We need a pick and place machine for the parts that chip mounters can't handle: connectors, relays, transformers, tall capacitors. The buyers are contract assemblers who still push these in by hand. It's an enclosed gantry with four spindles, standing in the line between two conveyors. Plan on 60 machines a year. We're a small machine builder with our own sheet-metal and machine shop, three fitters, and no money for moulds or casting patterns. Parts and labour should stay under €60,000 a machine.

Boards run from 60 x 90 to 450 x 550 mm and 0.8 to 10 mm thick. They arrive 950 mm above the floor and may be carried and clamped only on the outer 5 mm of two edges (IPC-SMEMA-9851). Parts come on radial tape to IEC 60286-2 and in trays. Most weigh under 40 g. The worst are 400 g and 80 mm tall, and those may travel slower. Leads have to land within 0.1 mm. With light parts the head should cover 500 mm in 0.4 s, and it'll run two shifts a day for five years, about 20,000 hours.

Between the neighbouring conveyors' frames there's 1.2 m, and their belts can be extended up to ours. Floor space is 1.6 m along the line by 2.7 m deep, screens and keyboards included, everything shut. Keep it under 1,250 kg for upstairs floors. Sites have single-phase 230 V, and I want 2 kW running at most; there's air at 6 bar. People work on both sides of the line, so it must be run and stopped from the front and from behind. Opening anything that's opened in daily work must stop all motion within half a second.

## Design

**What boards and parts ask of the axes**

The rear conveyor rail is fixed, so every board shares one edge whatever its width. The tools must reach from that edge over a 450 mm board and on to the feeders in front. That takes 850 mm of travel in y. In x the head moves 630 mm.

The four tools stand 60 mm apart, with grippers first and third and suction pickups second and fourth. Measured from the machine's middle, the grippers together cover −416 to 334 mm and the pickups −356 to 394. Both kinds reach all of a 550 mm board.

A speed of 2 m/s and an acceleration of 2 g cover 500 mm in 500/2000 + 2/19.6 = 0.35 s. I budget 68 kg for beam and head, so Y needs 68 × 19.6 = 1,330 N.

**Screws or linear motors, and how many**

Linear motors reach this speed easily, but magnets and scales for both axes weigh heavily on a €60,000 machine. A ball screw of 25 mm diameter and 40 mm lead needs only 3,000 rpm, with an ordinary servo.

Two synchronised Y screws would push the beam evenly, but they add a screw, a motor and a drive. I use one, along the right portal, and let the rails take the twist. Even with all the mass at the head's far end, 1,330 N × 0.77 m over blocks 0.14 m apart gives 7.3 kN a block. The blocks are rated at 26.5 kN, which covers the peak but doesn't yet show their life.

The Y motor's 14.3 N m peak gives 14.3 × 2π / 0.04 × 0.9 = 2,020 N, which leaves something for the rotors. With one move every 1.25 s the mean load is 1,330 × √(0.2/1.25) = 530 N, against 680 N continuous.

**Keeping the long screw from whirling**

The Y screw's bearings are 1,021 mm apart. For a root of about 21.5 mm, the usual formula with a floating tail gives 15.1 × 10⁷ × 21.5 / 1,021² = 3,110 rpm. That is too close to 3,000. With both ends fixed the factor is 21.9 and the limit 4,520. The tail therefore gets a preloaded 7002 pair, a lock nut and a clamping cap, and its housing is dowelled to the portal. The X screw spans 779 mm and may run at 5,350 rpm, so its tail slides freely.

**Fitting X between the walls**

An in-line X motor, placed like the one on Y, would end 644 mm left of the middle, and the side skin stands at 494. The 750 W motor therefore sits behind the beam and drives through a 1:1 toothed belt. Its peak is 7.2 × 2π / 0.04 × 0.9 = 1,020 N; a head of about 27 kg needs 530 N.

**A base without castings**

A cast bed needs a pattern. A granite one 150 mm thick would weigh 0.97 × 1.68 × 0.15 × 2,900 = 710 kg alone. I weld a base from 80 x 80 x 8 mm tube and bolt on a 19 mm steel deck, ground on both faces, over 12 shimmed points. The deck weighs about 240 kg. The shims take up the weldment's errors, so the large frame needs no milling.

Two 40 mm flame-cut portals stand on the deck, with only feet and rail seats ground. The beam is a 6063 extrusion, 845 mm long and 160 high, with its seats milled in one set-up.

**Four spindles, two kinds of tool**

Each Z unit has a 100 W servo with a brake, a 12 x 10 screw and 215 mm of stroke. Picking from the tape uses 213 of it. A full stroke takes at least 215/500 = 0.43 s, longer than the gantry's move. The units are 46 mm wide, to fit side by side.

A 50 W servo turns each spindle through a 3:1 belt, which gives 0.16 × 3 × 0.95 = 0.46 N m. All tools slip on a 12 mm nose and are held by one set screw.

Each gripper finger presses with 35 N. At a friction of 0.2 the pair holds 14 N, or about 0.07 N m against swinging. A 400 g part 80 mm tall swings with 0.4 × 19.6 × 0.04 = 0.31 N m at 2 g, but only 0.03 at 0.2 g, as much as a 40 g part of that height at 2 g. Heavy parts therefore move at 0.2 g. A 20 mm cup at −0.7 bar holds 314 mm² × 0.07 = 22 N.

**Holding a board by 5 mm**

Belts 3 mm wide, pulley flanges, clamp blades and top lips all stay inside the 5 mm edge. The lips stand 13 mm above the belts, and the blades lift 13.5 mm, enough to press a thin board against them. Two lead screws, linked by a belt, move the front rail. The board stop has ten seats 30 mm apart, so long and short boards both halt near the head's middle.

**Feeding and cutting**

Radial tape lies flat on a track, then turns upright and runs round a sprocket, where an air-driven knife shears the leads. Two steel leads of 0.6 mm need about 2 × 0.283 × 350 = 200 N; the cylinder gives 310. Trays ride in on a rodless cylinder. Feeders locate on slots at 20 mm pitch.

**Making 60 a year**

Covers, brackets and stands are laser-cut and folded, so a new hole costs nothing in tooling. Bearing housings are milled from blocks, and spindles and pickups turned from bar. Plates that must line up are drilled in jigs or reamed together at assembly. Motors, screws, rails, cylinders, cameras, drives and energy chains are bought.

**Leads, stopping and building**

Leads climb at the rear right, run in a chain above the right portal, then in a second one on top of the beam. A small chain serves each Z unit. The head's air is taken ahead of the dump valve, so a stop doesn't make the tools let go.

The order is base, electrics, deck, conveyor, portals and beam, screws, head, feeder plate with tray feeder, covers, tape feeder, operator stations. The head is built on the bench and hangs on a carriage plate by two dowels and six M6 screws, so it comes off without disturbing the X axis. Support pins and board stop are set through the rear door.

**Check against the brief**

- Boards: met. Width adjusts from 50 to 508 mm, and the lips leave room for 10 mm. All four tools together cover only 450 mm of length.
- Height and edges: met, at 950 mm and 5 mm.
- Trays: met, with one feeder.
- Tape: met, with one feeder. It stands to the left of the tray bed and of the valves beside it, which leaves few places for tape. The tape is picked at −284 mm and the fourth tool gets only to −326 + 90 = −236, so just the first three can fetch from it. Under the bed, 18 mm above the bodies' lower ends, only bodies up to about 17 mm tall would pass. Here they begin at 890 mm, and the lowest thing that crosses above them, a carried part 80 mm tall, hangs down to 1,105 − 80 = 1,025.
- Parts of 400 g: to be tested, at 0.2 g. Plain fingers open from 4 to 12 mm, so wider parts need shaped fingers or a cup.
- Parts 80 mm tall: met in the tray. Standing in a pocket they reach 1,018 mm, and the tray must lift 6 mm off its pins, so 1,018 + 6 = 1,024 is needed. The shelf's front rim is 15 mm deep and begins at 1,033 mm. At 30 mm, like the side rims, it would begin at 1,018 and let only about 70 mm through. A tall part can't pass over another already placed, so tall ones go in last.
- 0.1 mm: to be tested. Two cameras, preloaded bearings and dowelled joints serve it; the single Y screw works against it. How far the beam's free end lags, and what the screws' growth of about 0.012 mm per metre and degree does, must be worked out before release.
- 500 mm in 0.4 s: 0.35 s by calculation, to be tested with the real moving mass.
- 20,000 hours: to be tested. At a mean 1.0 kN the Y screw lasts (12/1.0)³ × 10⁶ × 40 mm = 69,000 km; one 500 mm move every 1.25 s adds up to 29,000. The Y rail blocks would last only about (26.5/7.3)³ × 100 km = 4,800 km at a steady 7.3 kN, so their life has to be calculated with the real spread of loads. So has that of the tail bearings, which also carry the screw's tension, through 720 million turns. If either falls short, it needs a larger size.
- Space between conveyors: met, 1.04 m. Our rails end 10 mm inside the side faces, so short boards need the neighbours' belts brought right up to them.
- Floor: met, 1.40 x 2.43 m.
- Mass: 1,100 kg estimated, to be weighed.
- Supply: 230 V met; 2 kW is an estimate, to be measured.
- Both sides: met. Each has a screen, keyboard and emergency stop, and above that a stop button and a start button, which also resets the safety relay. With the emergency stop alone, the machine couldn't be started from behind.
- Stopping: missed at the feeder bay, the rest to be tested. Hood and rear door are switched, and the gantry brakes in 2/19.6 = 0.10 s. Motor power and all air but the head's drop at 0.3 s, and the cylinders' run-on must be timed. The feeder bay's mouth stays open with tools under 400 mm behind it, so it still needs a guard, switched like the hood because trays are loaded there daily, and the board openings in the side panels need tunnels.
- €60,000: not costed; parts and labour must be priced before the design is released. One Y screw, rotary servos, steppers on the conveyor and folded sheet serve it.
- 60 a year without moulds or patterns: met as to tooling, though the beam and the tray rails need extrusion dies. Whether three fitters can build 60 isn't shown. That is 20 machines each, so the hours for one must be added up.

The guard and the tunnels aren't in the model that follows. They hold up its release, because without them a hand can reach the moving tools. The guard must close round the tape feeder and the hoses and still let trays in, and its shape has to be worked out. The tunnels must let parts 80 mm tall through and reach over the neighbours' belts, so their length and height have to be worked out with those conveyors.

design.py (build123d, millimetres) builds the pieces and their assembly, and ends with product, the parts list, where each made piece names the folder of its shop programs. Its other words: bodies: what moves as one, the first standing still; joins: how the copies of a body hold; joints: a tree, each at 0 in the pose drawn; stops: copies that meet at the end of a range; loops: pins that close a linkage; couples: gears, screws, belts and cables; springs: their two ends; cables: drawn only; order: each copy with the way it comes from, and how far; show: about six seconds of the product at work; yearly: how many are made in a year; spec: the ratings, loads, sizes and flows of such a product; drives: what moves each axis; tools: tool points with their payload; tolerances: datums, sizes and fits that matter, by piece. Part 1 of 6:

FILE: design.py
"""Odd-form pick and place cell: an enclosed XY gantry with four Z and rotation spindles over an edge conveyor."""

import math
from contextlib import contextmanager
from functools import cache, partial

from build123d import *

# Pieces that exist once are drawn in the frame of their link (machine, beam, head, Z unit); z is the height above the floor.

UP, DOWN, EAST, WEST, BACK, FORE = Vector(0, 0, 1), Vector(0, 0, -1), Vector(1, 0, 0), Vector(-1, 0, 0), Vector(0, 1, 0), Vector(0, -1, 0)
HERE, HALF_TURN, BOTH, CUT = Location(), Location((0, 0, 0), (0, 0, 180)), (-1, 1), Mode.SUBTRACT
PITCH = {3: 0.5, 4: 0.7, 5: 0.8, 6: 1, 8: 1.25, 10: 1.5, 12: 1.75, 20: 2.5}
TAP_DRILL = {3: 2.5, 4: 3.3, 5: 4.2, 6: 5, 8: 6.8, 10: 8.5, 12: 10.2, 20: 17.5}
CLEARANCE = {3: 3.4, 4: 4.5, 5: 5.5, 6: 6.6, 8: 9, 10: 11, 12: 13.5}
COUNTERBORE = {3: 6.5, 4: 8.5, 5: 9.5, 6: 11, 8: 15}
CAP, BUTTON, PAN, GRUB, DOWEL = "ISO4762", "ISO7380", "ISO7045", "ISO4026", "ISO2338"
HEADS = {CAP: {3: (5.5, 3), 4: (7, 4), 5: (8.5, 5), 6: (10, 6), 8: (13, 8), 10: (16, 10), 12: (18, 12)},
         BUTTON: {3: (5.7, 1.65), 4: (7.6, 2.2), 5: (9.5, 2.75), 6: (10.5, 3.3)}, PAN: {3: (5.6, 2.4), 4: (8, 3.1)}}
HEX_KEY = {3: 2.5, 4: 3, 5: 4, 6: 5, 8: 6, 10: 8, 12: 10}
CLINCH = {3: (4.2, 6.3, 1.5), 4: (5.4, 7.9, 2), 5: (6.4, 8.7, 2)}  # self-clinching nuts: hole, body, height
LEAD_IN, NIP = 0.5, 0.5  # outer rings stand NIP proud of their seats, so that the caps clamp them


def at(point, z=UP, x=None):
    """A frame at point, with its z along z."""
    z = Vector(z).normalized()
    return Plane(origin=tuple(point), z_dir=z, x_dir=x or (EAST if abs(z.X) < 1e-6 else UP.cross(z))).location


def spot(frame, x=0, y=0, z=0):
    """A point of a frame, in the frame that holds it."""
    return (frame * Location((x, y, z))).position


def axis_of(frame):
    return Plane(frame).z_dir


def pm(half, middle=0):
    return middle - half, middle + half


def grid(xs, ys, zs):
    return [(x, y, z) for x in xs for y in ys for z in zs]


def square(side, z):
    return grid((-side / 2, side / 2), (-side / 2, side / 2), [z])


def ring(d, angles, z):
    return [(d / 2 * math.cos(math.radians(a)), d / 2 * math.sin(math.radians(a)), z) for a in angles]


def row(middle, pitch, count):
    return [middle + (k - (count - 1) / 2) * pitch for k in range(count)]


class Screws:
    """A pattern of like screws. Their heads bear at the points and look along out; grip is what they pass before their thread bites.
    Dowels are given in the same way, by their outer ends."""

    def __init__(self, kind, d, length, grip, out=UP, points=(), places=None):
        self.kind, self.d, self.length, self.grip = kind, d, length, grip
        self.places = [at(p, out) for p in points] if places is None else places

    def on(self, *frames):
        return Screws(self.kind, self.d, self.length, self.grip, places=[f * p for f in frames for p in self.places])

    def __add__(self, other):
        return Screws(self.kind, self.d, self.length, self.grip, places=self.places + other.places)

    def half(self, side):
        """Those left (-1) or right (1) of the machine's middle."""
        return Screws(self.kind, self.d, self.length, self.grip, places=[p for p in self.places if p.position.X * side > 0])

    def threads(self):
        """The tapped holes that a bought unit has for them."""
        return [thread(False, self.d, spot(p, z=-self.grip), spot(p, z=-self.length - 1)) for p in self.places]


def thread(male, d, start, end, pitch=None):
    return {"male": male, "d": d, "pitch": pitch or PITCH[d], "from": [round(v, 3) for v in start], "to": [round(v, 3) for v in end]}


# ---------------------------------------------------------------- sizes: skin
WIDTH, DEPTH, HEIGHT = 1000, 1700, 1830
SHEET = 2
FRONT, REAR, PANEL_X = -DEPTH / 2, DEPTH / 2, WIDTH / 2
SKIN_X, FRAME_X = 494, 490  # the side frames' skin; the outer faces of base and portals
ROOF_Z, CREASE_Z, KNEE_Z, SEAM_Z, POST_Z, SKIRT_Z = 1815, 1703, 1420, 1058, 372, 122
ROOF_Y = (-790, 600)
TOP_Z, BACK_Y = ROOF_Z - SHEET, REAR - SHEET  # where roof and rear covers lie on the side frames
REAR_SLOPE = (BACK_Y - ROOF_Y[1]) / (TOP_Z - KNEE_Z)
CAP_X, LEDGE_Y = 440, BACK_Y - REAR_SLOPE * (CREASE_Z - KNEE_Z)  # the right pillar steps in above the crease
RIM, RIM_SCREW = 30, 16  # flanges of the side frames, and their screws from the skin
BAY_X, BAY_W, HOOD_W, HOOD_GAP = -24, 700, 736, 4
BAY, HOOD_X = (BAY_X - BAY_W / 2, BAY_X + BAY_W / 2), (BAY_X - HOOD_W / 2, BAY_X + HOOD_W / 2)
PILLAR_X = (HOOD_X[0] - HOOD_GAP, HOOD_X[1] + HOOD_GAP)
NOTCH_X, NOTCH_Z, FOOT_X, HOUSING_Z, RETURN_Z = -404, (465, 996), -372, (150, 660), (1090, 1690)
OPENING = [(-735, POST_Z), (-735, 1647), (515, 1647), (770, 1372), (770, POST_Z)]  # y, z: what the two side panels close
BEVEL, LIP, LIP_SCREW = math.radians(6), 32, 20  # the panels' borders slope back onto lips of the frame
BEVEL_W = (PANEL_X - SKIN_X - SHEET / math.cos(BEVEL)) / math.tan(BEVEL)
SERVICE_SCREWS_AT = [(0, 1215), (0, 1008), (0, 800), *[(1, 100 + 274 * k) for k in range(5)], (2, 75), (2, 335), (3, 72),
                     (3, 195)]  # edge of the opening, distance along it
LOWER_SCREWS_AT = [*[(0, 30 + 190 * k) for k in range(4)], *[(3, 393 + 178 * k) for k in range(4)]]
SERVICE_ROW, LOWER_ROW = [(y, 1075) for y in row(23, 348, 5)], [(-211, 625), (211, 625), (-550, 162), (550, 162)]
CONVEYOR_GAP = ((-358, 298), 852)
SKIRT = [(BACK_Y, POST_Z - 2), (BACK_Y, 215), (560, SKIRT_Z)]
PORT, PORT_D, HATCH = (388, 688), 56, ((-53, 30), (391, 500))
VENT_Y, VENT_W, VENT_ROWS, VENT_SLOT = (-127, -219), 66, row(288, 8, 21), 3.5
HOOD_Y, HOOD_Z, BROW_Z, BROW_Y, HOOD_REAR, ROOF_EDGE = -862, 1068, 1721, -805, -492, -464
WINDOW_X, WINDOW_Z, PANE, PANE_LAP = (BAY_X - 294, BAY_X + 294), (1157, 1644), 4, 24
WINDOW_STUDS = [(x, HOOD_Y, z) for x in (WINDOW_X[0] - 12, BAY_X, WINDOW_X[1] + 12)
                for z in (WINDOW_Z[0] - 12, sum(WINDOW_Z) / 2, WINDOW_Z[1] + 12) if (x, z) != (BAY_X, sum(WINDOW_Z) / 2)]
STRIP_Z, BADGE_SIZE, TRIM, TAPE = (1072, 1088), (240, 68), 3, 0.8
BADGE = at((BAY_X, (HOOD_Y + BROW_Y) / 2, (BROW_Z + HEIGHT) / 2), (0, BROW_Z - HEIGHT, BROW_Y - HOOD_Y))
PIVOT, STRUT_FOOT, STRUT_EYE, STRUT_OPEN = (-500, 1798), (-550, 1746), (-835, 1626), 385  # y, z; the gas spring's length when open
HOOD_SIDE, HOOD_PLATE, HOOD_BRACKET = HOOD_W / 2 - 8, 6, HOOD_W / 2 + 1  # inner faces, from the bay's middle
STRUT_SHUT, STRUT_BOSS = math.dist(STRUT_FOOT, STRUT_EYE), 10
STRUTS = [at((BAY_X + s * (HOOD_SIDE - 6), *STRUT_FOOT), (0, STRUT_EYE[0] - STRUT_FOOT[0], STRUT_EYE[1] - STRUT_FOOT[1])) for s in BOTH]
INTERLOCK_X, INTERLOCK_GAP = (BAY_X - 254, BAY_X + 254), 6
REAR_SEAM, DOOR_X, DOOR_Z, DOOR_LAP, DOOR_GAP, DOOR_OPEN = 700, (-340, 240), (760, 1380), 8, 3, 90  # the rear door's opening
HINGE_HIGH, HINGE_LEAF, CAM_LONG = 10, 6, 35
HINGES = [Location((DOOR_X[1] + DOOR_LAP + SHEET, REAR + HINGE_HIGH, z)) for z in (DOOR_Z[0] + 100, DOOR_Z[1] - 100)]
LATCH = at((DOOR_X[0] + CAM_LONG - DOOR_LAP, REAR + SHEET, sum(DOOR_Z) / 2), BACK, WEST)
AIR_UNIT, AIR_GROMMET = at((375, REAR, 900), BACK, WEST), (375, REAR, 1030)  # outside, where it is locked off and drained
DECK_Z, DECK_T, SHIM, FEEDER_Z = 662, 19, 2, 682
SHELF_Z, SHELF_Y, SHELF_RIM, SILL_Z, CHEEK, CHEEK_Y = 1048, (-995, -857), 30, 1085, 3, (-985, -845)
SHELF_FRONT = 15  # the front rim is shallower, so that parts 80 tall pass under it on their tray
SLOT_X, SLOT = row(BAY_X, 20, 34), (8.05, 52, 8)  # feeder slots: width, length, depth
LINER_Y, LINER_Z = -647, (140, 640)
LINER_HOLE = (-335, LINER_Y, 500)
CONTROLS_X, START_Z, STOP_Z, ESTOP_Z, BUTTON_HOLE = 432, 1294, 1251, 1196, 22.3
BUTTONS = {name: at((CONTROLS_X, FRONT - SHEET, z), FORE) for name, z in (("Start", START_Z), ("Stop", STOP_Z), ("Emergency stop", ESTOP_Z))}
REAR_BUTTONS = {name: at((-CONTROLS_X, REAR, place.position.Z), BACK) for name, place in BUTTONS.items()}  # the rear station has the same three
BUTTON_TRAVEL = 3
BUTTON_PLATE_Z, BLANK_Z, GROMMET, ISOLATOR = (1132, 1332), (1412, 1616), (440, FRONT, 1378), (420, FRONT, 466)
REAR_GROMMET, GROMMET_HOLE = (-430, REAR, GROMMET[2]), 44
BRACKET_X, BRACKET_FOOT, BRACKET_Y, BRACKET_Z = -535, -485, (-35, 55), (440, 653)
MONITOR_SIZE, MONITOR_TURN = (265, 435, 45), math.radians(13)
MONITOR = at((565, -913, 1644), (-math.sin(MONITOR_TURN), -math.cos(MONITOR_TURN), 0))  # the middle of its back
KEY_Z, KEY_X, KEY_Y, BALL_X, BALL_Y, BALL_Z = 1027, (405, 700), (-1122, -934), (410, 560), (-1215, -1030), 930
FERRITE = (505, -922, 1322)
STATIONS = [HERE, HALF_TURN]  # operator stations: front right and rear left
TOWER = at((385, -205, ROOF_Z))
CLEATS = [at((s * (SKIN_X - SHEET), y, DECK_Z), UP, WEST * s) for s in BOTH for y in (-805, 807)]


def on_bevel(side, edge, along):
    """The seat of a screw on a side panel's border."""
    a, b = (Vector(side * SKIN_X, *p) for p in OPENING[edge:edge + 2])
    e = (b - a).normalized()
    inward, out = Vector(0, e.Z, -e.Y), EAST * side
    return at(a + e * along + inward * LIP_SCREW + out * (LIP_SCREW * math.tan(BEVEL) + SHEET / math.cos(BEVEL)),
              out * math.cos(BEVEL) - inward * math.sin(BEVEL))


def panel_screws(side, borders, flat):
    return Screws(PAN, 4, 6, SHEET, places=[on_bevel(side, *b) for b in borders] + [at((side * PANEL_X, *p), EAST * side) for p in flat])


SERVICE_SCREWS = {s: panel_screws(s, SERVICE_SCREWS_AT, SERVICE_ROW) for s in BOTH}
LOWER_SCREWS = {s: panel_screws(s, LOWER_SCREWS_AT, LOWER_ROW) for s in BOTH}
BORDER_SCREWS = {s: panel_screws(s, SERVICE_SCREWS_AT + LOWER_SCREWS_AT, []) for s in BOTH}
PORTAL_STANDOFFS = {s: Screws("", 4, 16, 8, EAST * s, [(s * (PANEL_X - SHEET), *p) for p in SERVICE_ROW]) for s in BOTH}
BASE_STANDOFFS = {s: Screws("", 4, 16, 8, EAST * s, [(s * (PANEL_X - SHEET), *p) for p in LOWER_ROW]) for s in BOTH}
ROOF_SCREWS = Screws(PAN, 4, 6, SHEET, UP, grid((RIM_SCREW - SKIN_X, CAP_X - RIM_SCREW), row(-100, 420, 4), [ROOF_Z]))
CAP_SCREWS = Screws(PAN, 4, 6, SHEET, DOWN, grid([CAP_X - RIM_SCREW], row(-100, 600, 3), [CREASE_Z - SHEET]))
SLOPE_OUT = Vector(0, 1, REAR_SLOPE).normalized()
REAR_COVER_SCREWS = Screws(PAN, 4, 6, SHEET, BACK, grid((RIM_SCREW - SKIN_X, SKIN_X - RIM_SCREW), [REAR], (REAR_SEAM + 32, 1056, 1380)))
SLOPE_SCREWS = Screws(PAN, 4, 6, SHEET, SLOPE_OUT,
                      [Vector(x, BACK_Y - REAR_SLOPE * (1770 - KNEE_Z), 1770) + SLOPE_OUT * SHEET for x in (RIM_SCREW - SKIN_X, CAP_X - RIM_SCREW)])
REAR_PANEL_SCREWS = Screws(PAN, 4, 6, SHEET, BACK, grid((RIM_SCREW - SKIN_X, SKIN_X - RIM_SCREW), [REAR], (410, REAR_SEAM - 32)))
CLEAT_SCREWS = Screws(CAP, 8, 20, 4, UP, [(32, 0, 4)])
FOOT_COVER_SCREWS = Screws(PAN, 4, 6, SHEET, FORE, grid((-462, -398), [FRONT], (152, 355)))
HOUSING_SCREWS = Screws(PAN, 4, 6, SHEET, FORE, [(365, FRONT, 182), (460, FRONT, 182), (395, FRONT, 535), (472, FRONT, 535)])
LINER_SCREWS = Screws(BUTTON, 6, 10, SHEET, FORE, grid((-280, 280), [LINER_Y], (190, 602)))
CHEEK_SCREWS = {s: Screws(BUTTON, 5, 12, CHEEK, EAST * s, grid([BAY_X + s * (BAY_W / 2 + CHEEK)], (-915, -870), [672])) for s in BOTH}
SHELF_SCREWS = {s: Screws(BUTTON, 4, 6, SHEET, EAST * s, grid([BAY_X + s * (BAY_W / 2 + CHEEK + SHEET)], (-950, -885), [1030])) for s in BOTH}
HOOD_BRACKET_SCREWS = {s: Screws(BUTTON, 5, 8, SHEET, UP, grid([BAY_X + s * (HOOD_BRACKET + 28)], (-770, -655, -540), [ROOF_Z])) for s in BOTH}
ACTUATOR_SCREWS, INTERLOCK_SCREWS = (Screws(BUTTON, 4, 10, SHEET, DOWN, grid(xs, [y], [-SHEET])) for xs, y in (([0], 29), (pm(12), -13)))
INTERLOCKS, MAGNETS = ([at((x, y + SHEET, z), BACK, WEST) for x in INTERLOCK_X] for y, z in ((SHELF_Y[1], SILL_Z), (HOOD_Y, SILL_Z + INTERLOCK_GAP)))
DOOR_SWITCH, DOOR_MAGNET = (at((DOOR_X[0] + s * INTERLOCK_GAP / 2, y, 1230), FORE, DOWN) for s, y in ((-1, BACK_Y), (1, REAR)))
FIXED_LEAF_SCREWS, DOOR_LEAF_SCREWS = (Screws(BUTTON, 5, 12, HINGE_LEAF, BACK, grid([x], [y + HINGE_LEAF - HINGE_HIGH], pm(14))) for x, y in ((23, 0), (-23, SHEET)))
AIR_UNIT_SCREWS = Screws(BUTTON, 5, 10, 3, UP, grid(pm(77), [0], [3]))
BUTTON_PLATE_SCREWS = Screws(PAN, 3, 6, SHEET, FORE, grid((CONTROLS_X - 31, CONTROLS_X + 31), [FRONT - SHEET], (1144, 1321)))
BLANK_SCREWS = Screws(PAN, 4, 6, SHEET, FORE, grid([GROMMET[0]], [FRONT - SHEET], (1431, 1597)))
ISOLATOR_SCREWS = Screws(PAN, 4, 16, 8, UP, square(48, 6))
BRACKET_SCREWS = Screws(CAP, 5, 10, 3, WEST, grid([BRACKET_FOOT], (-14, 12), [BRACKET_Z[0] - 20]))
BRACKET_SPARES = Screws(CAP, 5, 8, 0, WEST, grid([BRACKET_X], [40], (535, 635)))
ARM_T, ARM_Y, ARM_PITCH, ARM_Z, NUT_PLATE = 6, (-828, -790), 26, (1388, 1001), 8  # the monitor's and the keyboard's arm
NUT_PLATES = [at((SKIN_X - SHEET, sum(ARM_Y) / 2, z), WEST, BACK) for z in ARM_Z]
MONITOR_ARM_SCREWS, KEY_ARM_SCREWS = (Screws(BUTTON, 5, 16, ARM_T + SHEET, EAST, grid([SKIN_X + ARM_T], ARM_Y, pm(ARM_PITCH / 2, z))) for z in ARM_Z)
VESA_SCREWS = Screws(PAN, 4, 16, ARM_T, DOWN, square(100, -ARM_T))  # VESA 100
ARM_SCREWS = MONITOR_ARM_SCREWS + KEY_ARM_SCREWS
KEY_TRAY_SCREWS = Screws(BUTTON, 4, 8, 3, UP, grid((SKIN_X + 26, SKIN_X + 50), (-1070, -955), [KEY_Z + 3]))
TOWER_SCREWS = Screws(PAN, 4, 10, SHEET, DOWN, grid([0], (-18, 18), [-SHEET]))

TUBE, TUBE_WALL, SIDE_TUBE, SIDE_WALL = 80, 8, 40, 5
BASE_Y, BASE_Z = 605, (140, DECK_Z - DECK_T - SHIM)  # the cross rails' middle; the frame's bottom and top
RAIL_Z = (BASE_Z[0] + TUBE / 2, BASE_Z[1] - TUBE / 2)
LEG_X, LONG_RAIL = FRAME_X - TUBE / 2, 2 * BASE_Y - TUBE
FEET, FOOT_BLOCK, FOOT_PAD, FOOT_TOP = grid((-455, 400), (-BASE_Y, BASE_Y), [0]), (60, 30), 110, BASE_Z[0] + 30  # they level by 30 each way
DECK_X, DECK_Y = 486, (-844, 840)
DECK_WINDOWS = [((-430, -250), (690, 800)), ((250, 430), (690, 800)), ((380, 440), (-780, -715))]  # for leads; none lies over the electrical tray
PORTAL_T, PORTAL_Y, PORTAL_Z, ARCH_Y, ARCH_Z = 40, (-690, 735), 1230, (-400, 410), 1062
PORTAL_X = FRAME_X - PORTAL_T / 2
PORTAL_WINDOWS, PORTAL_FOOT = [(-630, -460), (470, 675)], 40
DECK_SCREWS = Screws(CAP, 8, 30, DECK_T + SHIM, UP, grid((-430, 430), (-480, 0, 480), [DECK_Z]) + grid((-330, 0, 330), (-BASE_Y, BASE_Y), [DECK_Z]))
PORTAL_SCREWS = {s: Screws(CAP, 12, 55, PORTAL_FOOT, UP, grid([s * PORTAL_X], (-600, -490, 500, 645), [DECK_Z + PORTAL_FOOT])) for s in BOTH}
PORTAL_DOWELS = Screws(DOWEL, 10, 50, 50 - DECK_T, UP, grid(pm(PORTAL_X), (-545, 572), [DECK_Z - DECK_T + 50]))

# ---------------------------------------------------------------- sizes: gantry
Y_POSE, X_POSE = 30, 0
Y_TRAVEL, X_TRAVEL, Z_TRAVEL, LEAD, Z_LEAD, OVERRUN = (-458, 392), (-326, 304), 215, 40, 10, 2
BEAM, HEAD = Location((0, Y_POSE, 0)), Location((X_POSE, Y_POSE, 0))
# Profile rails by size: rail width, height, waist, hole pitch, screw, counterbore's depth; block height, gap, width, length, steel length, holes
#     along, across, thread, depth
GUIDES = {25: (23, 22, 16.6, 60, 6, 9, 40, 5.5, 48, 84, 58, 35, 35, 6, 8), 20: (20, 17.5, 14.6, 60, 5, 8.5, 30, 4.6, 44, 77.5, 50.5, 36, 32, 5, 6),
          15: (15, 10, 12.6, 40, 3, 4.5, 16, 4, 32, 42.1, 26.7, 20, 25, 3, 4)}
# Servo motors by axis: flange, length, flange thickness, pilot, bolt circle, screw, shaft, shaft length
SERVOS = {"y": (100, 190, 10, 95, 115, 8, 19, 45), "x": (80, 140, 8, 70, 90, 5, 19, 35), "z": (40, 125, 5, 30, 46, 4, 8, 25),
          "turn": (40, 80, 5, 30, 46, 4, 8, 25)}
SADDLE_Z = (PORTAL_Z + GUIDES[25][6], PORTAL_Z + GUIDES[25][6] + 20)
BEAM_X, BEAM_DEEP, BEAM_HIGH, CHANNEL, RAIL_SPREAD = (-440, 405), 120, 160, (40, 42), 62
BEAM_Z = SADDLE_Z[1] + BEAM_HIGH / 2
BEAM_TOP = BEAM_Z + BEAM_HIGH / 2
Y_RAIL_LENGTH, X_RAIL_LENGTH = 1130, BEAM_X[1] - BEAM_X[0]
Y_RAILS = {-1: at((-PORTAL_X, 72, PORTAL_Z), UP, BACK), 1: at((PORTAL_X, -36, PORTAL_Z), UP, BACK)}
Y_BLOCKS = {s: [at((s * PORTAL_X, y, PORTAL_Z), UP, BACK) for y in ys] for s, ys in ((-1, (30, 190)), (1, (-70, 70)))}
X_RAILS = [at((sum(BEAM_X) / 2, 0, BEAM_Z + s * RAIL_SPREAD), FORE, EAST) for s in BOTH]
X_BLOCKS = [at((x, 0, BEAM_Z + s * RAIL_SPREAD), FORE, EAST) for s in BOTH for x in pm(55)]
SCREW_HIGH, NUT_LONG, NUT_FLANGE, FIXED_Z, TAIL_LONG, X_BUFFER, Y_BUFFER = 36, 46, 12, (-24, 8), 22, 29, 40  # the buffers give 9 and 16
FIXED_HALF, X_TAIL_LONG = RAIL_SPREAD - GUIDES[20][8] / 2 - 2, 2 * TAIL_LONG  # the X blocks run past the fixed bearing's housing
BUFFER_BORE, X_BUFFER_D, Y_BUFFER_D, NUT_GRIP = 28, 58, 48, 5.5  # the nuts' screws are sunk in the flange that meets the buffer
X_AXIS_Y, Y_AXIS_X, Y_AXIS_Z = CHANNEL[0] - SCREW_HIGH, 441, SADDLE_Z[1] + 50
X_SCREW, X_THREAD = at((-400, X_AXIS_Y, BEAM_Z), EAST, UP), 758  # origin: the shoulder at the fixed bearing
Y_SCREW, Y_THREAD = at((Y_AXIS_X, 540, Y_AXIS_Z), FORE, EAST), 1000
X_NUT, Y_NUT = at((-NUT_LONG / 2, X_AXIS_Y, BEAM_Z), EAST, UP), at((Y_AXIS_X, 86, Y_AXIS_Z), FORE, UP)
X_TAIL, Y_TAIL = X_SCREW * Location((0, 0, X_THREAD)), Y_SCREW * Location((0, 0, Y_THREAD))  # origin: the shoulder at the tail bearing
# The Y screw is fixed at both ends: its tail pair stands back to back, a lock nut closes its preload, and a cap clamps its outer rings
TAIL_BEARING, TAIL_NUT, Y_JOURNAL, TAIL_BORE = (15, 32, 18), (15, 25, 8), 28, 27  # bore, diameter, width; the journal with its thread; the bore of shoulder and cap
TAIL_SPIGOT, TAIL_FLANGE, TAIL_BOSS, TAIL_NUT_ROOM = (31.9, 3), 4, (19, 23, 40), 33  # the cap's spigot and flange; the boss's half width, half height and length
TAIL_MOUTH = Y_TAIL * Location((0, 0, NIP - TAIL_SPIGOT[1]))
X_BELT_SPAN, X_PULLEY_X = 175, -453  # HTD 5M, 30 to 30 teeth, belt 500
X_MOTOR, Y_MOTOR = at((BEAM_X[0], X_AXIS_Y + X_BELT_SPAN, BEAM_Z), WEST, BACK), at((Y_AXIS_X, 644, Y_AXIS_Z), FORE, EAST)
X_PULLEYS = [at((X_PULLEY_X, X_AXIS_Y + y, BEAM_Z), WEST, UP) for y in (0, X_BELT_SPAN)]
KEY = (6, 20, 6, 12.3)  # DIN 6885 on a 19 shaft: width and height, length; radius of the shaft's keyway floor and of the hub's
X_KEYS = [p * at((0, KEY[2], KEY[1] / 2), BACK, UP) for p in X_PULLEYS]
PEDESTAL_Y, PEDESTAL_TOP = (532, 629), Y_AXIS_Z - SCREW_HIGH
SADDLE_NOSE, TAIL_COLUMN, TAIL_X = -100, (-635, -610), (432, FRAME_X)  # the right saddle's front edge; the Y tail housing's upright, and its sides
SHOCK, SHOCK_STROKE, SHOCK_LONG = at((PORTAL_X, Y_TRAVEL[0] + SADDLE_NOSE - OVERRUN, SADDLE_Z[1] - 6), BACK), 25, 110  # origin: its button
SADDLE_HEEL, STOP_COLUMN = 229, (658, 683)  # the left saddle's rear edge; the Y stop block's upright
REAR_SHOCK = at((-PORTAL_X, Y_TRAVEL[1] + SADDLE_HEEL + OVERRUN, SHOCK.position.Z), FORE)  # it stops the beam's left end, the buffer ring its right
# Energy chains: inner width and height, outer width and height, bend radius; their end brackets' frame, tongue, its thickness, and screw
CHAIN, MICRO_CHAIN = (38, 35, 54, 50, 100, 24, 16, 4, 4), (16, 10.5, 22.5, 15, 38, 12, 12, 2, 3)
TROUGH_X, TROUGH_Y, TROUGH_Z, MAST_X, MAST_Y, X_CHAIN_Y = 462, (-560, 660), Y_AXIS_Z + 52, 403, (4, 56), 81
Y_CHAIN_ENDS = at((TROUGH_X, -21, TROUGH_Z + SHEET), UP, BACK), at((TROUGH_X, 12, TROUGH_Z + SHEET + 2 * CHAIN[4]), UP, BACK)  # fixed, moving
X_CHAIN_ENDS = at((-11, X_CHAIN_Y, BEAM_TOP), UP, EAST), at((0, X_CHAIN_Y, BEAM_TOP + 2 * CHAIN[4] + CHAIN[3]), DOWN, EAST)


def rail_screws(size, length, screw):
    _, high, _, pitch, d, sunk, *_ = GUIDES[size]
    return Screws(CAP, d, screw, high - sunk, UP, grid(row(0, pitch, int((length - 12) // pitch) + 1), [0], [high - sunk]))


def block_screws(size, screw, grip):
    high, along, across, d = GUIDES[size][6], *GUIDES[size][11:14]
    return Screws(CAP, d, screw, grip, UP, grid(pm(along / 2), pm(across / 2), [high + grip]))


def motor_screws(axis, length):
    side, _, thick, _, circle, d, *_ = SERVOS[axis]
    return Screws(CAP, d, length, thick, DOWN, ring(circle, (45, 135, 225, 315) if side > 40 else (45, 225), -thick))


def chain_screws(chain, length):
    wide, frame, tongue, thick, d = chain[0], *chain[5:]
    return Screws(CAP, d, length, thick, UP, grid([frame + tongue / 2], pm(wide / 2 - d), [thick]))


Y_RAIL_SCREWS, X_RAIL_SCREWS = rail_screws(25, Y_RAIL_LENGTH, 25), rail_screws(20, X_RAIL_LENGTH, 20)
Y_BLOCK_SCREWS, X_BLOCK_SCREWS = block_screws(25, 20, 13), block_screws(20, 12, 6.5)
BEAM_SCREWS = Screws(CAP, 8, 35, 20, DOWN, grid((*row(-365, 60, 3), *row(330, 60, 3)), (65, 98), [SADDLE_Z[0]]))
BEAM_DOWELS = Screws(DOWEL, 10, 30, 20, DOWN, grid((*pm(60, -365), *pm(60, 330)), [28], [SADDLE_Z[0]]))  # they keep the beam square
FIXED_DOWEL = Screws(DOWEL, 6, 16, 6, BACK, [(0, 6 - SCREW_HIGH, -8)])
FIXED_SCREWS = Screws(CAP, 6, 70, 60, BACK, grid(pm(32), [60 - SCREW_HIGH], (-16, 0)))
TAIL_SCREWS = Screws(CAP, 6, 70, 60, BACK, grid(pm(26), [60 - SCREW_HIGH], pm(TAIL_LONG / 2, X_TAIL_LONG / 2)))
BEARING_CAP_SCREWS = Screws(CAP, 4, 12, 4 + NIP, DOWN, square(38, FIXED_Z[0] - 4))
NUT_SCREWS = Screws(CAP, 6, 16, NUT_GRIP, DOWN, ring(60, (30, 150, 210, 330), -NUT_GRIP))
X_NUT_HOUSING_SCREWS = Screws(CAP, 6, 16, 5.5, BACK, grid(pm(30), [39.5], (9, 37)))
Y_NUT_HOUSING_SCREWS = Screws(CAP, 6, 100, 88, EAST, grid([38], pm(28), (12, 34)))
X_MOTOR_SCREWS, Y_MOTOR_SCREWS = motor_screws("x", 16), motor_screws("y", 20)
X_BRACKET_SCREWS = Screws(CAP, 6, 25, 12, UP, grid([-PORTAL_X], (143, 217), [SADDLE_Z[1] + 12]))
PEDESTAL_SCREWS = Screws(CAP, 8, 60, 45, UP, [(x, y, PORTAL_Z + 45) for x, y in ((459, 548), (PORTAL_X, 582), (PORTAL_X, 612))])
Y_PLATE_SCREWS = Screws(CAP, 8, 30, 15, BACK, grid((414, 446), [Y_MOTOR.position.Y], (1246, 1274)))
Y_PLATE_DOWELS = Screws(DOWEL, 6, 24, 15, BACK, [(x, Y_MOTOR.position.Y, z) for x, z in ((409, 1292), (481, 1250))])
Y_TAIL_SCREWS = Screws(CAP, 10, 45, 25, UP, grid([PORTAL_X], (-678, -657), [PORTAL_Z + 25]))
Y_TAIL_DOWELS = Screws(DOWEL, 6, 40, Y_TAIL_SCREWS.grip, UP, grid(pm(11, PORTAL_X), [-667.5], [PORTAL_Z + Y_TAIL_SCREWS.grip]))  # they keep the screw's tension
TAIL_CAP_SCREWS = Screws(CAP, 3, 12, TAIL_FLANGE + NIP, DOWN, grid(pm(14), pm(18), [-TAIL_SPIGOT[1] - TAIL_FLANGE]))
Y_STOP_SCREWS = Screws(CAP, 10, 45, 25, UP, grid([-PORTAL_X], (703, 723), [PORTAL_Z + 25]))
TROUGH_SCREWS = Screws(BUTTON, 5, 12, SHEET, UP, grid(pm(10, TROUGH_X - 2), (-540, Y_MOTOR.position.Y - 8), [TROUGH_Z + SHEET]))
MAST_SCREWS = Screws(CAP, 5, 12, 3, UP, grid((MAST_X - 37, MAST_X - 19), (20, 36), [BEAM_TOP + 3]))
CHAIN_SCREWS, MICRO_CHAIN_SCREWS = chain_screws(CHAIN, 10), chain_screws(MICRO_CHAIN, 6)

CARRIAGE_X, CARRIAGE_Y, CARRIAGE_Z = 90, (-42, -30), pm(95, BEAM_Z)
TOOL_PITCH, TIP_Z, PLATE_Y, PLATE_X, PLATE_Z = 60, 1105, (CARRIAGE_Y[0] - 12, CARRIAGE_Y[0]), 113, (1090, X_CHAIN_ENDS[1].position.Z)
WAIST_X, WAIST_Z, SLIDE_WAIST = 100, 1400, 17  # plate and slides are narrow where they pass the Y screw
UNITS_ON_HEAD = [Location((x, PLATE_Y[0], 0)) for x in row(0, TOOL_PITCH, 4)]
UNITS = [HEAD * u for u in UNITS_ON_HEAD]
UNIT_HALF, SLIDE_Y, Z_AXIS_Y, SPINDLE_Y, TURN_SPAN = 23, (-26, -16), -46, -88, 48.3  # GT2, 20 to 60 teeth, belt 180
BODY_Z, SHELF_T, NUT_Z, SLIDE_TOP, DRIVE_Z, DRIVE_Y, Z_RAIL_LENGTH, Z_THREAD = (1227, 1277), 8, 1297, 1420, (1426, 1491), -70, 320, 350
Z_RAIL, Z_BLOCKS = at((0, 0, 1265), FORE, UP), [at((0, 0, z), FORE, UP) for z in (1345, 1393)]
Z_SCREW, Z_NUT = at((0, Z_AXIS_Y, DRIVE_Z[0]), DOWN), at((0, Z_AXIS_Y, NUT_Z))
Z_MOTOR, TURN_MOTOR = at((0, Z_AXIS_Y, DRIVE_Z[1]), DOWN), at((0, SPINDLE_Y - TURN_SPAN, BODY_Z[0] + SHELF_T), DOWN)
SPINDLES = [u * Location((0, SPINDLE_Y, 0)) for u in UNITS]
GRIPPERS = SPINDLES[0::2]  # the other two carry pickups
SPINDLE_Z, COLLAR_Z, NOSE = (1192, 1288), BODY_Z[0] - 3, 12  # the 12 mm nose is the tools' common interface
SPINDLE_SEAT, OUTER_SPACER, BEARINGS_Z, BEARING_WIDE = 28, 27.9, (BODY_Z[0] + 3, BODY_Z[1] + NIP), 8  # 7001 pair, back to back, between a shoulder and a cap
SPACER_Z, SPINDLE_CAP = (BEARINGS_Z[0] + BEARING_WIDE, BEARINGS_Z[1] - BEARING_WIDE), Location((0, SPINDLE_Y, BEARINGS_Z[1]))
POST_Y, POST_TOP, POST_T = DRIVE_Y - 2 * MICRO_CHAIN[4] - MICRO_CHAIN[3], 1400, 3
Z_CHAIN_ENDS = at((0, DRIVE_Y, DRIVE_Z[0] + 26), FORE, DOWN), at((0, POST_Y, POST_TOP), BACK, DOWN)
TOOL_TOP, GRUB_Z, SEAL_D, SEAL_DEEP = 1206, 1199, 10.2, 1.2  # O-rings 7 x 1.5, squeezed by a fifth
FLAT_DEEP, FLAT_WIDE, FLATS_Z = 0.5, 7, (GRUB_Z, 1220)  # on the spindle, for the set screws of tool and pulley
SHANK_FLATS, TOOL_COLLAR_D, TOOL_COLLAR_Z, NOTCH = 24, 32, (1151, 1164), (13, 6, 1157)  # the notch's width, floor and top
GRIPPER_Z, JAW_X, JAW_Z, JAW_TRAVEL, PINION_R, NECK_D, NECK_Z = (1123, 1137), 12, (1119, 1129), 4, 2, 10, (1143, TOOL_COLLAR_Z[0])
CUP_Z, DISC_Z, PLUNGER_TOP, PICKUP_TRAVEL = 1115, (1119, 1127, 1136), 1182, 5
STEM_D, STEM_BORE, CROSS_PIN, CROSS_PIN_HOLE, CROSS_PIN_Z, PLAY = 14, 6.8, (4, 30), 3.98, 1156, 0.03  # the pin's ends run in two slots of the holder
COVER_Y, COVER_Z, COVER_BROW, LEAD_HOLE_Z, LEAD_HOLE = PLATE_Y[0] - 168, (DRIVE_Z[0] + 3, PLATE_Z[1] - 18), 1650, 1660, 24
LEAD_HOLES = [u * at((0, 0, LEAD_HOLE_Z), FORE) for u in UNITS_ON_HEAD]
HEAD_CAMERA, HEAD_VALVES, HEAD_BOARD = Location((0, PLATE_Y[1], 1180)), at((0, PLATE_Y[1], 1515), BACK, EAST), at((0, PLATE_Y[1] + 8, 1587), BACK, EAST)
HEAD_BOX, BOX_SIZE = at((0, 10, PLATE_Z[1]), DOWN), (190, 56, 50)
BOARD_SIZE, BOARD_HOLES, PCB = (110, 70), (100, 60), 1.6
SOCKET_Y, SUPPLY_SOCKET, VALVE_SOCKET, SENSOR_SOCKETS = 26, 35, -34, row(0, 11, 4)  # the board's row of keyed sockets
Z_RAIL_SCREWS, Z_BLOCK_SCREWS = rail_screws(15, Z_RAIL_LENGTH, 12), block_screws(15, 10, 6.5)
CARRIAGE_SCREWS = Screws(CAP, 6, 25, 12, FORE, grid([0], [PLATE_Y[0]], pm(80, BEAM_Z)) + grid(pm(TOOL_PITCH), [PLATE_Y[0]], pm(28, BEAM_Z)))  # between the Z units
CARRIAGE_DOWELS = Screws(DOWEL, 6, 20, 8, FORE, grid(pm(TOOL_PITCH), [PLATE_Y[1] - 8], [BEAM_Z]))
SPINDLE_HOUSING_SCREWS = Screws(CAP, 4, 12, 5.5, BACK, grid(pm(16), [SLIDE_Y[0] + 5.5], (1239, 1275)))
POST_SCREWS = Screws(CAP, 3, 8, POST_T, FORE, grid(pm(7), [POST_Y - POST_T], [BODY_Z[0] + SHELF_T / 2]))
Z_HOUSING_SCREWS = Screws(CAP, 5, 16, 6.5, BACK, grid(pm(14), [6.5], (DRIVE_Z[0] + 12, DRIVE_Z[1] - 16)))
Z_CAP_SCREWS, Z_NUT_SCREWS = Screws(CAP, 3, 10, 3 + NIP, UP, square(27, 3)), Screws(CAP, 4, 20, 10, UP, grid(pm(16), [0], [10]))
SMALL_MOTOR_SCREWS = motor_screws("z", 12)
STOP_STRIP_SCREWS = Screws(CAP, 4, 16, 8, FORE, grid(row(0, TOOL_PITCH, 3), [PLATE_Y[0] - 8], [PLATE_Z[0] + 7]))
GRIPPER_SCREWS = Screws(CAP, 3, 20, GRIPPER_Z[1] - GRIPPER_Z[0], DOWN, grid([0], pm(12), [GRIPPER_Z[0]]))
FINGER_SCREWS = Screws(CAP, 3, 10, 4, DOWN, grid([JAW_X + 2], pm(3.5), [JAW_Z[0] - 4]))
HEAD_CAMERA_SCREWS, DECK_CAMERA_SCREWS = (Screws(CAP, 4, t + 8, t, FORE, grid(pm(8), [-t], (20, 60))) for t in (12, 4))
VALVE_SCREWS = Screws(CAP, 4, 20, 10, UP, grid(pm(60), [0], [10]))
BOARD_SCREWS = Screws(PAN, 3, 6, PCB, UP, grid(pm(BOARD_HOLES[0] / 2), pm(BOARD_HOLES[1] / 2), [PCB]))
BOARD_STANDOFFS = Screws("", 3, 14, 8, UP, grid(pm(BOARD_HOLES[0] / 2), pm(BOARD_HOLES[1] / 2), [0]))
HEAD_COVER_SCREWS = Screws(BUTTON, 4, 10, SHEET, places=[at((s * (PLATE_X + SHEET), sum(PLATE_Y) / 2, z), EAST * s) for s in BOTH for z in (1500, 1630)])
HEAD_ARM_SCREWS = Screws(CAP, 4, 12, 3, UP, grid(row(0, TOOL_PITCH, 3), [sum(PLATE_Y) / 2], [PLATE_Z[1] + 3]))
JUNCTION_SCREWS = Screws(BUTTON, 4, 12, 3, DOWN, grid(pm(40), [0], [-3]))

BELT_Z, WHEEL_R, WHEEL_X, FLAT_BELT, REAR_EDGE, BOARD_WIDE, WIDTHS = 950, 17, 455, (3, 1), 250, 180, (50, 508)
EDGE_ZONE, BELT_GAP, BLADE_T = 5, 0.2, 1.5  # lips, belts, wheel flanges and blades keep to the 5 mm that IPC-SMEMA-9851 leaves free at a board's edge
WHEEL_Z, EDGES = BELT_Z - FLAT_BELT[1] - WHEEL_R, {1: REAR_EDGE, -1: REAR_EDGE - BOARD_WIDE}
RAIL_T, RAIL_HALF, RAIL_BOTTOM, LIP_Z, LIP_T, LIFT, ENTRY = 10, 490, 902, 963, 4, 13.5, (5.2, 3)  # the lead-in at the rails' ends
SIDES = {s: Location((0, EDGES[s], 0), (0, 0, 0 if s > 0 else 180)) for s in BOTH}  # y points away from the board
RAILS = {s: Location((0, EDGES[s] - RAIL_T * (s < 0), 0)) for s in BOTH}
BELT_MOTORS = {s: at((-WHEEL_X, EDGES[s] + s * RAIL_T, WHEEL_Z), FORE * s) for s in BOTH}
WHEELS = {s: [at((x, EDGES[s] - s * BELT_GAP, WHEEL_Z), FORE * s) for x in (-WHEEL_X, WHEEL_X)] for s in BOTH}
WHEEL_HUB, PULLEY_LONG, IDLER_LONG, PULLEY_GRUB = 18, 12, 9.6, 8.3
WIDTH_X, WIDTH_Z, SHAFT_X, SHAFT_Z, TIE_X, TIE_Z = 448, 878, 395, 862, 476, (815, 880)
STAND_T, STAND_Y = 6, (-330, REAR_EDGE + RAIL_T)
STANDS = [Location((0, STAND_Y[1], 0)), Location((0, STAND_Y[0], 0), (0, 0, 180))]
WIDTH_SCREWS_AT = [at((s * WIDTH_X, STAND_Y[1] + STAND_T, WIDTH_Z), BACK, EAST) for s in BOTH]
WIDTH_BEARINGS = [at((s * WIDTH_X, STAND_T, WIDTH_Z), BACK, EAST) for s in BOTH]
WIDTH_NUTS, BUSHES = ([at((s * x, 0, z), FORE, EAST) for s in BOTH] for x, z in ((WIDTH_X, WIDTH_Z), (SHAFT_X, SHAFT_Z)))
WIDTH_MOTOR = at((WIDTH_X, 341, WIDTH_Z), FORE)
CYLINDER_Z, CYLINDER_HIGH, CYLINDER_DEEP, ROD_PLATE, BLADE_HALF = 812, 86, 24, 16, 330
CLAMP_AT, CYLINDER_TOP = Location((0, 0, CYLINDER_Z)), CYLINDER_Z + CYLINDER_HIGH
CLAMP_STROKE, STOP_STROKE, UNDER_BOARD = 15, 40, 30  # the lowered stop clears the leads and parts under a board
STOP_HIGH = CYLINDER_HIGH - CLAMP_STROKE + STOP_STROKE
STOP_SEATS = [Location((x, CYLINDER_DEEP, CYLINDER_TOP - 12 - STOP_STROKE - STOP_HIGH)) for x in row(201, 30, 10)]  # boards of 75 to 630 stop centred under the head and over the clamps
STOP_AT, FINGER_X, FINGER_Y = STOP_SEATS[4], -30, (-53, -41)  # the finger, from the stop's seat
SENSORS_ON_LIP, HOME_SENSOR = [at((x, 0.5, LIP_Z + LIP_T)) for x in (-400, -25, 400)], at((-TIE_X, REAR_EDGE - WIDTHS[1] - 6, TIE_Z[1]), UP, BACK)
DECK_VALVES = at((-110, 350, DECK_Z))
TABLE, TABLE_Z, TABLE_LIFT = Location((0, 20, DECK_Z)), DECK_Z + 101, 40
WORK_X = pm(150, spot(STOP_AT, FINGER_X).X - 150.5)
PINS = grid(pm(75), [REAR_EDGE - BOARD_WIDE / 2], [TABLE_Z + 6])
# Steppers by NEMA size: side, length, hole pitch, pilot, shaft, shaft length
STEPPERS = {23: (56.4, 56, 47.14, 38.1, 8, 21), 17: (42.3, 40, 31, 22, 5, 24)}
STEPPER_SCREWS, WIDTH_MOTOR_SCREWS = (Screws(CAP, 5, n, 5, DOWN, square(STEPPERS[23][2], -5)) for n in (12, 10))
STAND_SCREWS = Screws(CAP, 8, 20, STAND_T, UP, grid((-465, -385, 385, 465), [40], [DECK_Z + STAND_T]))
TIE_SCREWS = Screws(CAP, 6, 20, STAND_T, BACK, grid(pm(TIE_X), [STAND_T], (828, 852)))
SHAFT_SCREWS = Screws(CAP, 6, 20, STAND_T, BACK, grid(pm(SHAFT_X), [STAND_T], [SHAFT_Z]))
REAR_RAIL_SCREWS = Screws(CAP, 4, 16, STAND_T, BACK, [(s * SHAFT_X + u, STAND_T, SHAFT_Z + v) for s in BOTH for u, v, _ in ring(38, (45, 135, 225, 315), 0)])
BUSH_SCREWS, WIDTH_NUT_SCREWS = Screws(CAP, 4, 16, 6, UP, ring(38, (45, 135, 225, 315), 6)), Screws(CAP, 3, 12, 4, UP, ring(25, (90, 270), 4))
WIDTH_BEARING_SCREWS = Screws(CAP, 4, 8, 4, UP, grid(pm(18.5), [0], [4]))
WIDTH_BRACKET_SCREWS = Screws(CAP, 6, 16, 4, UP, grid(pm(18, WIDTH_X), [368], [DECK_Z + 4]))
LIP_SCREWS = Screws(BUTTON, 4, 10, LIP_T, UP, grid(row(0, 170, 5), [RAIL_T / 2], [LIP_Z + LIP_T]))
BED_SCREWS = Screws(CAP, 4, 16, RAIL_T, BACK, grid(row(0, 260, 4), [RAIL_T], [BELT_Z - 17]))
CYLINDER_SCREWS = Screws(CAP, 5, 25, 18, FORE, grid([0], [-18], (15, 50)))
BLADE_SCREWS, STOP_SCREWS = (Screws(CAP, 4, long, t, UP, grid(pm(15), [-17], [high + t]))
                             for long, t, high in ((10, BLADE_T, CYLINDER_HIGH), (12, 4, STOP_HIGH)))
STOP_RAIL_SCREWS = Screws(CAP, 6, 16, 4, UP, grid(row(201, 130, 3), [CYLINDER_DEEP + 34], [DECK_Z + 4]))
SENSOR_SCREWS = Screws(CAP, 3, 12, 9, UP, grid(pm(10), [0], [9]))
TABLE_CYLINDER_SCREWS, TABLE_SCREWS = Screws(CAP, 8, 30, 12, UP, grid(pm(72), [0], [12])), Screws(BUTTON, 6, 16, 6, UP,
        grid(pm(46), pm(12), [TABLE_Z - DECK_Z + 6]))

# ---------------------------------------------------------------- sizes: feeders
FEEDER_Y = (-1002, -660)
FEEDER_X, DATUM_Y, DATUM_Z, DATUM_PIN_Z, STRIP_TOP = [x + 10 for x in SLOT_X[:-1]], (-678, -662), FEEDER_Z + 16, FEEDER_Z + 6, FEEDER_Z + 40  # the bank's places
TAPE_MIDDLE, TAPE_T, TAPE_Z, TAPE_FRONT, TRACK_END, NOSE_Y, NOSE_Z = FEEDER_X[3], 3, 855, -1066, -640, (-480, -296), (843, 849)
TAPE_X, TAPE_IN, TAPE_FOOT_Y, TAPE_FOOT_T = pm(28, TAPE_MIDDLE), pm(28 - TAPE_T, TAPE_MIDDLE), (FEEDER_Y[0] + 1, DATUM_Y[0]), 12
CUP_Y, CUP_HIGH, THUMB_SCREW = (-1118, -1072), (795, 838), Location((TAPE_MIDDLE, FEEDER_Y[0] + 9, FEEDER_Z + TAPE_FOOT_T))
# Radial tape (IEC 60286-2): an 18 mm carrier, up to 1.5 thick over the leads, with 4 mm holes; the parts' bodies begin 18 above the holes.
# It lies flat on the track, turns upright behind it and runs round the sprocket, where the leads are cut; it stands left of the tray bed, so that tall bodies pass
SPROCKET_PINS, TAPE_PITCH, SPROCKET_R, SPROCKET_PIN, HOLES_Z = 10, 12.7, 20, 3.8, 872
FEED_MOTOR, FEED_GRUB = at((TAPE_MIDDLE, -400, NOSE_Z[0])), 15
GUIDE_Y, GUIDE_TOP, GROOVE_R, GROOVE_W, GROOVE_FLOOR, FLARE = (NOSE_Y[0] + 2, -372), HOLES_Z - 3, 20.8, 2, HOLES_Z - 9, (2, 15)
CUT_Z, CUT_GAP, CUT_STROKE, ANVIL_HALF, ANVIL_FOOT, KNIFE_T = HOLES_Z + 12, 0.1, 5, 10, (-70, -26), 2.8
CUTTER_Y, KNIFE_Y = (GUIDE_Y[1] + 4, NOSE_Y[1] - 8), (FEED_MOTOR.position.Y + SPROCKET_R + 3.5, -330)
CHUTE_D, CHUTE_WALL, CHUTE_RUNS, CHUTE_BEND, CHUTE_R = 25, 1, (25, 465), 17, 75  # it leads the spent tape out at the front
CHUTE = at((TAPE_IN[1] - CHUTE_D / 2, NOSE_Y[0], HOLES_Z + 1.5), EAST, FORE)

TRAY_X, TRAY_Y, TRAY_Z, TRAY_TRAVEL, BED_Z, BED_Y = (-45, 255), (-1010, -820), 930, 410, (908, 914), (-990, -430)
TRAY_RAILS, TRAY_RAIL = [Location((x, 0, BED_Z[1])) for x in (TRAY_X[0] - 12, TRAY_X[1] + 12)], 36
TRAY_STANDS, SHUTTLE_X = [at((56, -750, FEEDER_Z)), at((262, -750, FEEDER_Z), UP, WEST)], 160
CONSOLE, CONSOLE_SIZE = Location((255, -895, FEEDER_Z)), (90, 130, 76)
BAY_VALVES, DECK_CAMERA = at((-135, -770, FEEDER_Z)), at((-200, -400, 880), DOWN, EAST)
BIN = Location((-200, -545, DECK_Z))  # for rejected parts
FEEDER_PLATE_SCREWS = Screws(CAP, 8, 30, 11, UP, grid((-340, -90, 130, 308), (-825, -705), [DECK_Z + 11]))
DATUM_SCREWS = Screws(CAP, 5, 50, STRIP_TOP - FEEDER_Z, UP, grid([SLOT_X[k] for k in (1, 11, 22, 32)], [sum(DATUM_Y) / 2], [STRIP_TOP]))
SLOT_PIN = Screws(DOWEL, 8, 16, 6, DOWN, [(SLOT_X[3], FEEDER_Y[0] + 40, FEEDER_Z - 6)])
DATUM_PIN = Screws(DOWEL, 6, 24, 12, BACK, [(TAPE_MIDDLE, DATUM_Y[0] + 12, DATUM_PIN_Z)])
CONNECTOR_SCREWS = Screws(BUTTON, 3, 10, TAPE_T, WEST, grid([TAPE_X[0]], (DATUM_Y[0] - 26, DATUM_Y[0] - 12), [STRIP_TOP - 12]))
ANVIL_SCREWS = Screws(CAP, 4, 40, CUT_Z - CUT_GAP - NOSE_Z[1], UP, grid([TAPE_MIDDLE], pm(14, FEED_MOTOR.position.Y + sum(ANVIL_FOOT) / 2), [CUT_Z - CUT_GAP]))
CUTTER_SCREWS = Screws(CAP, 4, 12, NOSE_Z[1] - NOSE_Z[0], DOWN, grid(pm(15, TAPE_MIDDLE), [sum(CUTTER_Y) / 2], [NOSE_Z[0]]))
KNIFE_SCREWS = Screws(CAP, 4, 8, KNIFE_T, UP, grid([TAPE_MIDDLE], (KNIFE_Y[1] - 22, KNIFE_Y[1] - 8), [CUT_Z + KNIFE_T]))
FEED_MOTOR_SCREWS = Screws(BUTTON, 3, 10, NOSE_Z[1] - NOSE_Z[0], UP, square(STEPPERS[17][2], NOSE_Z[1] - NOSE_Z[0]))
DISPLAY_SCREWS = Screws(BUTTON, 3, 10, TAPE_T, WEST, grid([TAPE_X[0]], (-1108, -1082), [775]))
TRAY_STAND_SCREWS, TRAY_BED_SCREWS = Screws(CAP, 6, 16, 4, UP, grid([32], pm(45), [4])), Screws(BUTTON, 5, 10, 6, UP, grid([32], pm(45), [BED_Z[1] - FEEDER_Z]))
TRAY_RAIL_SCREWS = Screws(CAP, 5, 12, 6, DOWN, grid([0], (-960, -640, -460), [-6]))
SHUTTLE_SCREWS = Screws(BUTTON, 5, 16, 6, UP, grid([SHUTTLE_X], (-970, -450), [BED_Z[1]]))
TRAY_PLATE_SCREWS = Screws(BUTTON, 4, 10, 4, UP, grid([SHUTTLE_X], pm(15, sum(TRAY_Y) / 2), [TRAY_Z + 4]))
TRAY_PINS = Screws(DOWEL, 4, 10, 6, UP, grid(pm(131, sum(TRAY_X) / 2), [TRAY_Y[0] + 35], [TRAY_Z + 10]))  # off the middle, so that a tray goes on one way only
CONSOLE_SCREWS = Screws(CAP, 5, 30, 20, DOWN, grid(pm(25), [0], [-20]))
HANDLE_SCREWS = Screws(BUTTON, 4, 10, SHEET, UP, grid(pm(28), [-55], [CONSOLE_SIZE[2] + SHEET]))
CAMERA_STAND_SCREWS = Screws(CAP, 6, 16, 4, UP, grid(pm(18, DECK_CAMERA.position.X), [DECK_CAMERA.position.Y + 34], [DECK_Z + 4]))
FEEDER_PLUG = Location((-240, -1076, 316))
BIN_SCREWS = Screws(CAP, 6, 12, 0, UP, grid(pm(20), [0], [0]))  # the bin stands over their heads, and lifts off

# ---------------------------------------------------------------- sizes: electrics
TRAY_FLOOR, TRAY_HALF = BASE_Z[0] + TUBE + 3, (400, 630)
# Units on the electrical tray: x, y, width, depth, height, grams, what it is
CABINET = {"Y servo drive": (-310, 400, 85, 170, 180, 2300, "servo drive 230 V, 1.5 kW, 28 A peak, braking resistor, dynamic brake, safe torque off"),
           "X servo drive": (-210, 400, 70, 170, 180, 1600, "servo drive 230 V, 750 W, 15 A peak, braking resistor, dynamic brake, safe torque off"),
           "Z servo drive": (-100, 400, 100, 170, 180, 2600, "four-axis servo drive 230 V, 4 x 100 W, with brake outputs, safe torque off"),
           "Rotation servo drive": (30, 400, 100, 170, 180, 2500, "four-axis servo drive 230 V, 4 x 50 W, safe torque off"),
           "Stepper drive": (150, 400, 60, 150, 110, 700, "four-axis stepper driver 24 V, 4 x 3 A"),
           "Power supply": (300, 380, 115, 215, 50, 1100, "enclosed power supply 230 V to 24 V, 20 A, 480 W"),
           "Computer": (-190, -250, 300, 240, 120, 6000, "industrial computer 230 V with motion and vision cards"),
           "Mains filter": (300, -100, 60, 120, 45, 600, "mains filter 230 V, 16 A"),
           "Remote terminal": (300, -380, 100, 110, 60, 300, "remote I/O module 24 V, RS-485, 16 inputs, 8 outputs of 0.5 A")}
DIN_RAIL = Location((120, 110, TRAY_FLOOR))
# Units on the DIN rail: x, width, height, grams, what it is
MODULES = {"Breaker": (170, 36, 70, 240, "circuit breaker 230 V, 16 A, two poles"), "Contactor": (110, 45, 85, 350, "contactor 25 A, four poles, mirror contact, coil 24 V"),
           "Safety relay": (5, 45, 110, 300, "two-channel safety relay 24 V with manual reset, instant and 0.3 s delayed contacts"),
           "Terminal block": (-100, 150, 45, 400, "DIN rail terminal block, 24 ways: earth, and 24 V ways with 4 A and 10 A fuses")}
GLAND = Location((310, -520, TRAY_FLOOR))  # for the mains lead
BASE_BOARD = Location((100, -250, TRAY_FLOOR + 8))
FAN_PLATES = [at((s * (FRAME_X - SIDE_TUBE - 8), -173, 300), EAST * s, BACK * s) for s in BOTH]
TRAY_SCREWS = Screws(CAP, 6, 12, 3, UP, grid(pm(350), pm(BASE_Y), [TRAY_FLOOR]))
CABINET_SCREWS = Screws(PAN, 4, 6, 3, UP, [(x, y + s * (deep / 2 + 9), TRAY_FLOOR + 3) for x, y, _, deep, *_ in CABINET.values() for s in BOTH])
DIN_SCREWS = Screws(PAN, 4, 6, 1, UP, grid(pm(205), [0], [1]))
FAN_PLATE_SCREWS, FAN_SCREWS = Screws(BUTTON, 5, 8, SHEET, DOWN, grid(pm(50), [120], [-SHEET])), Screws(PAN, 4, 30, 25, UP, square(105, 25))
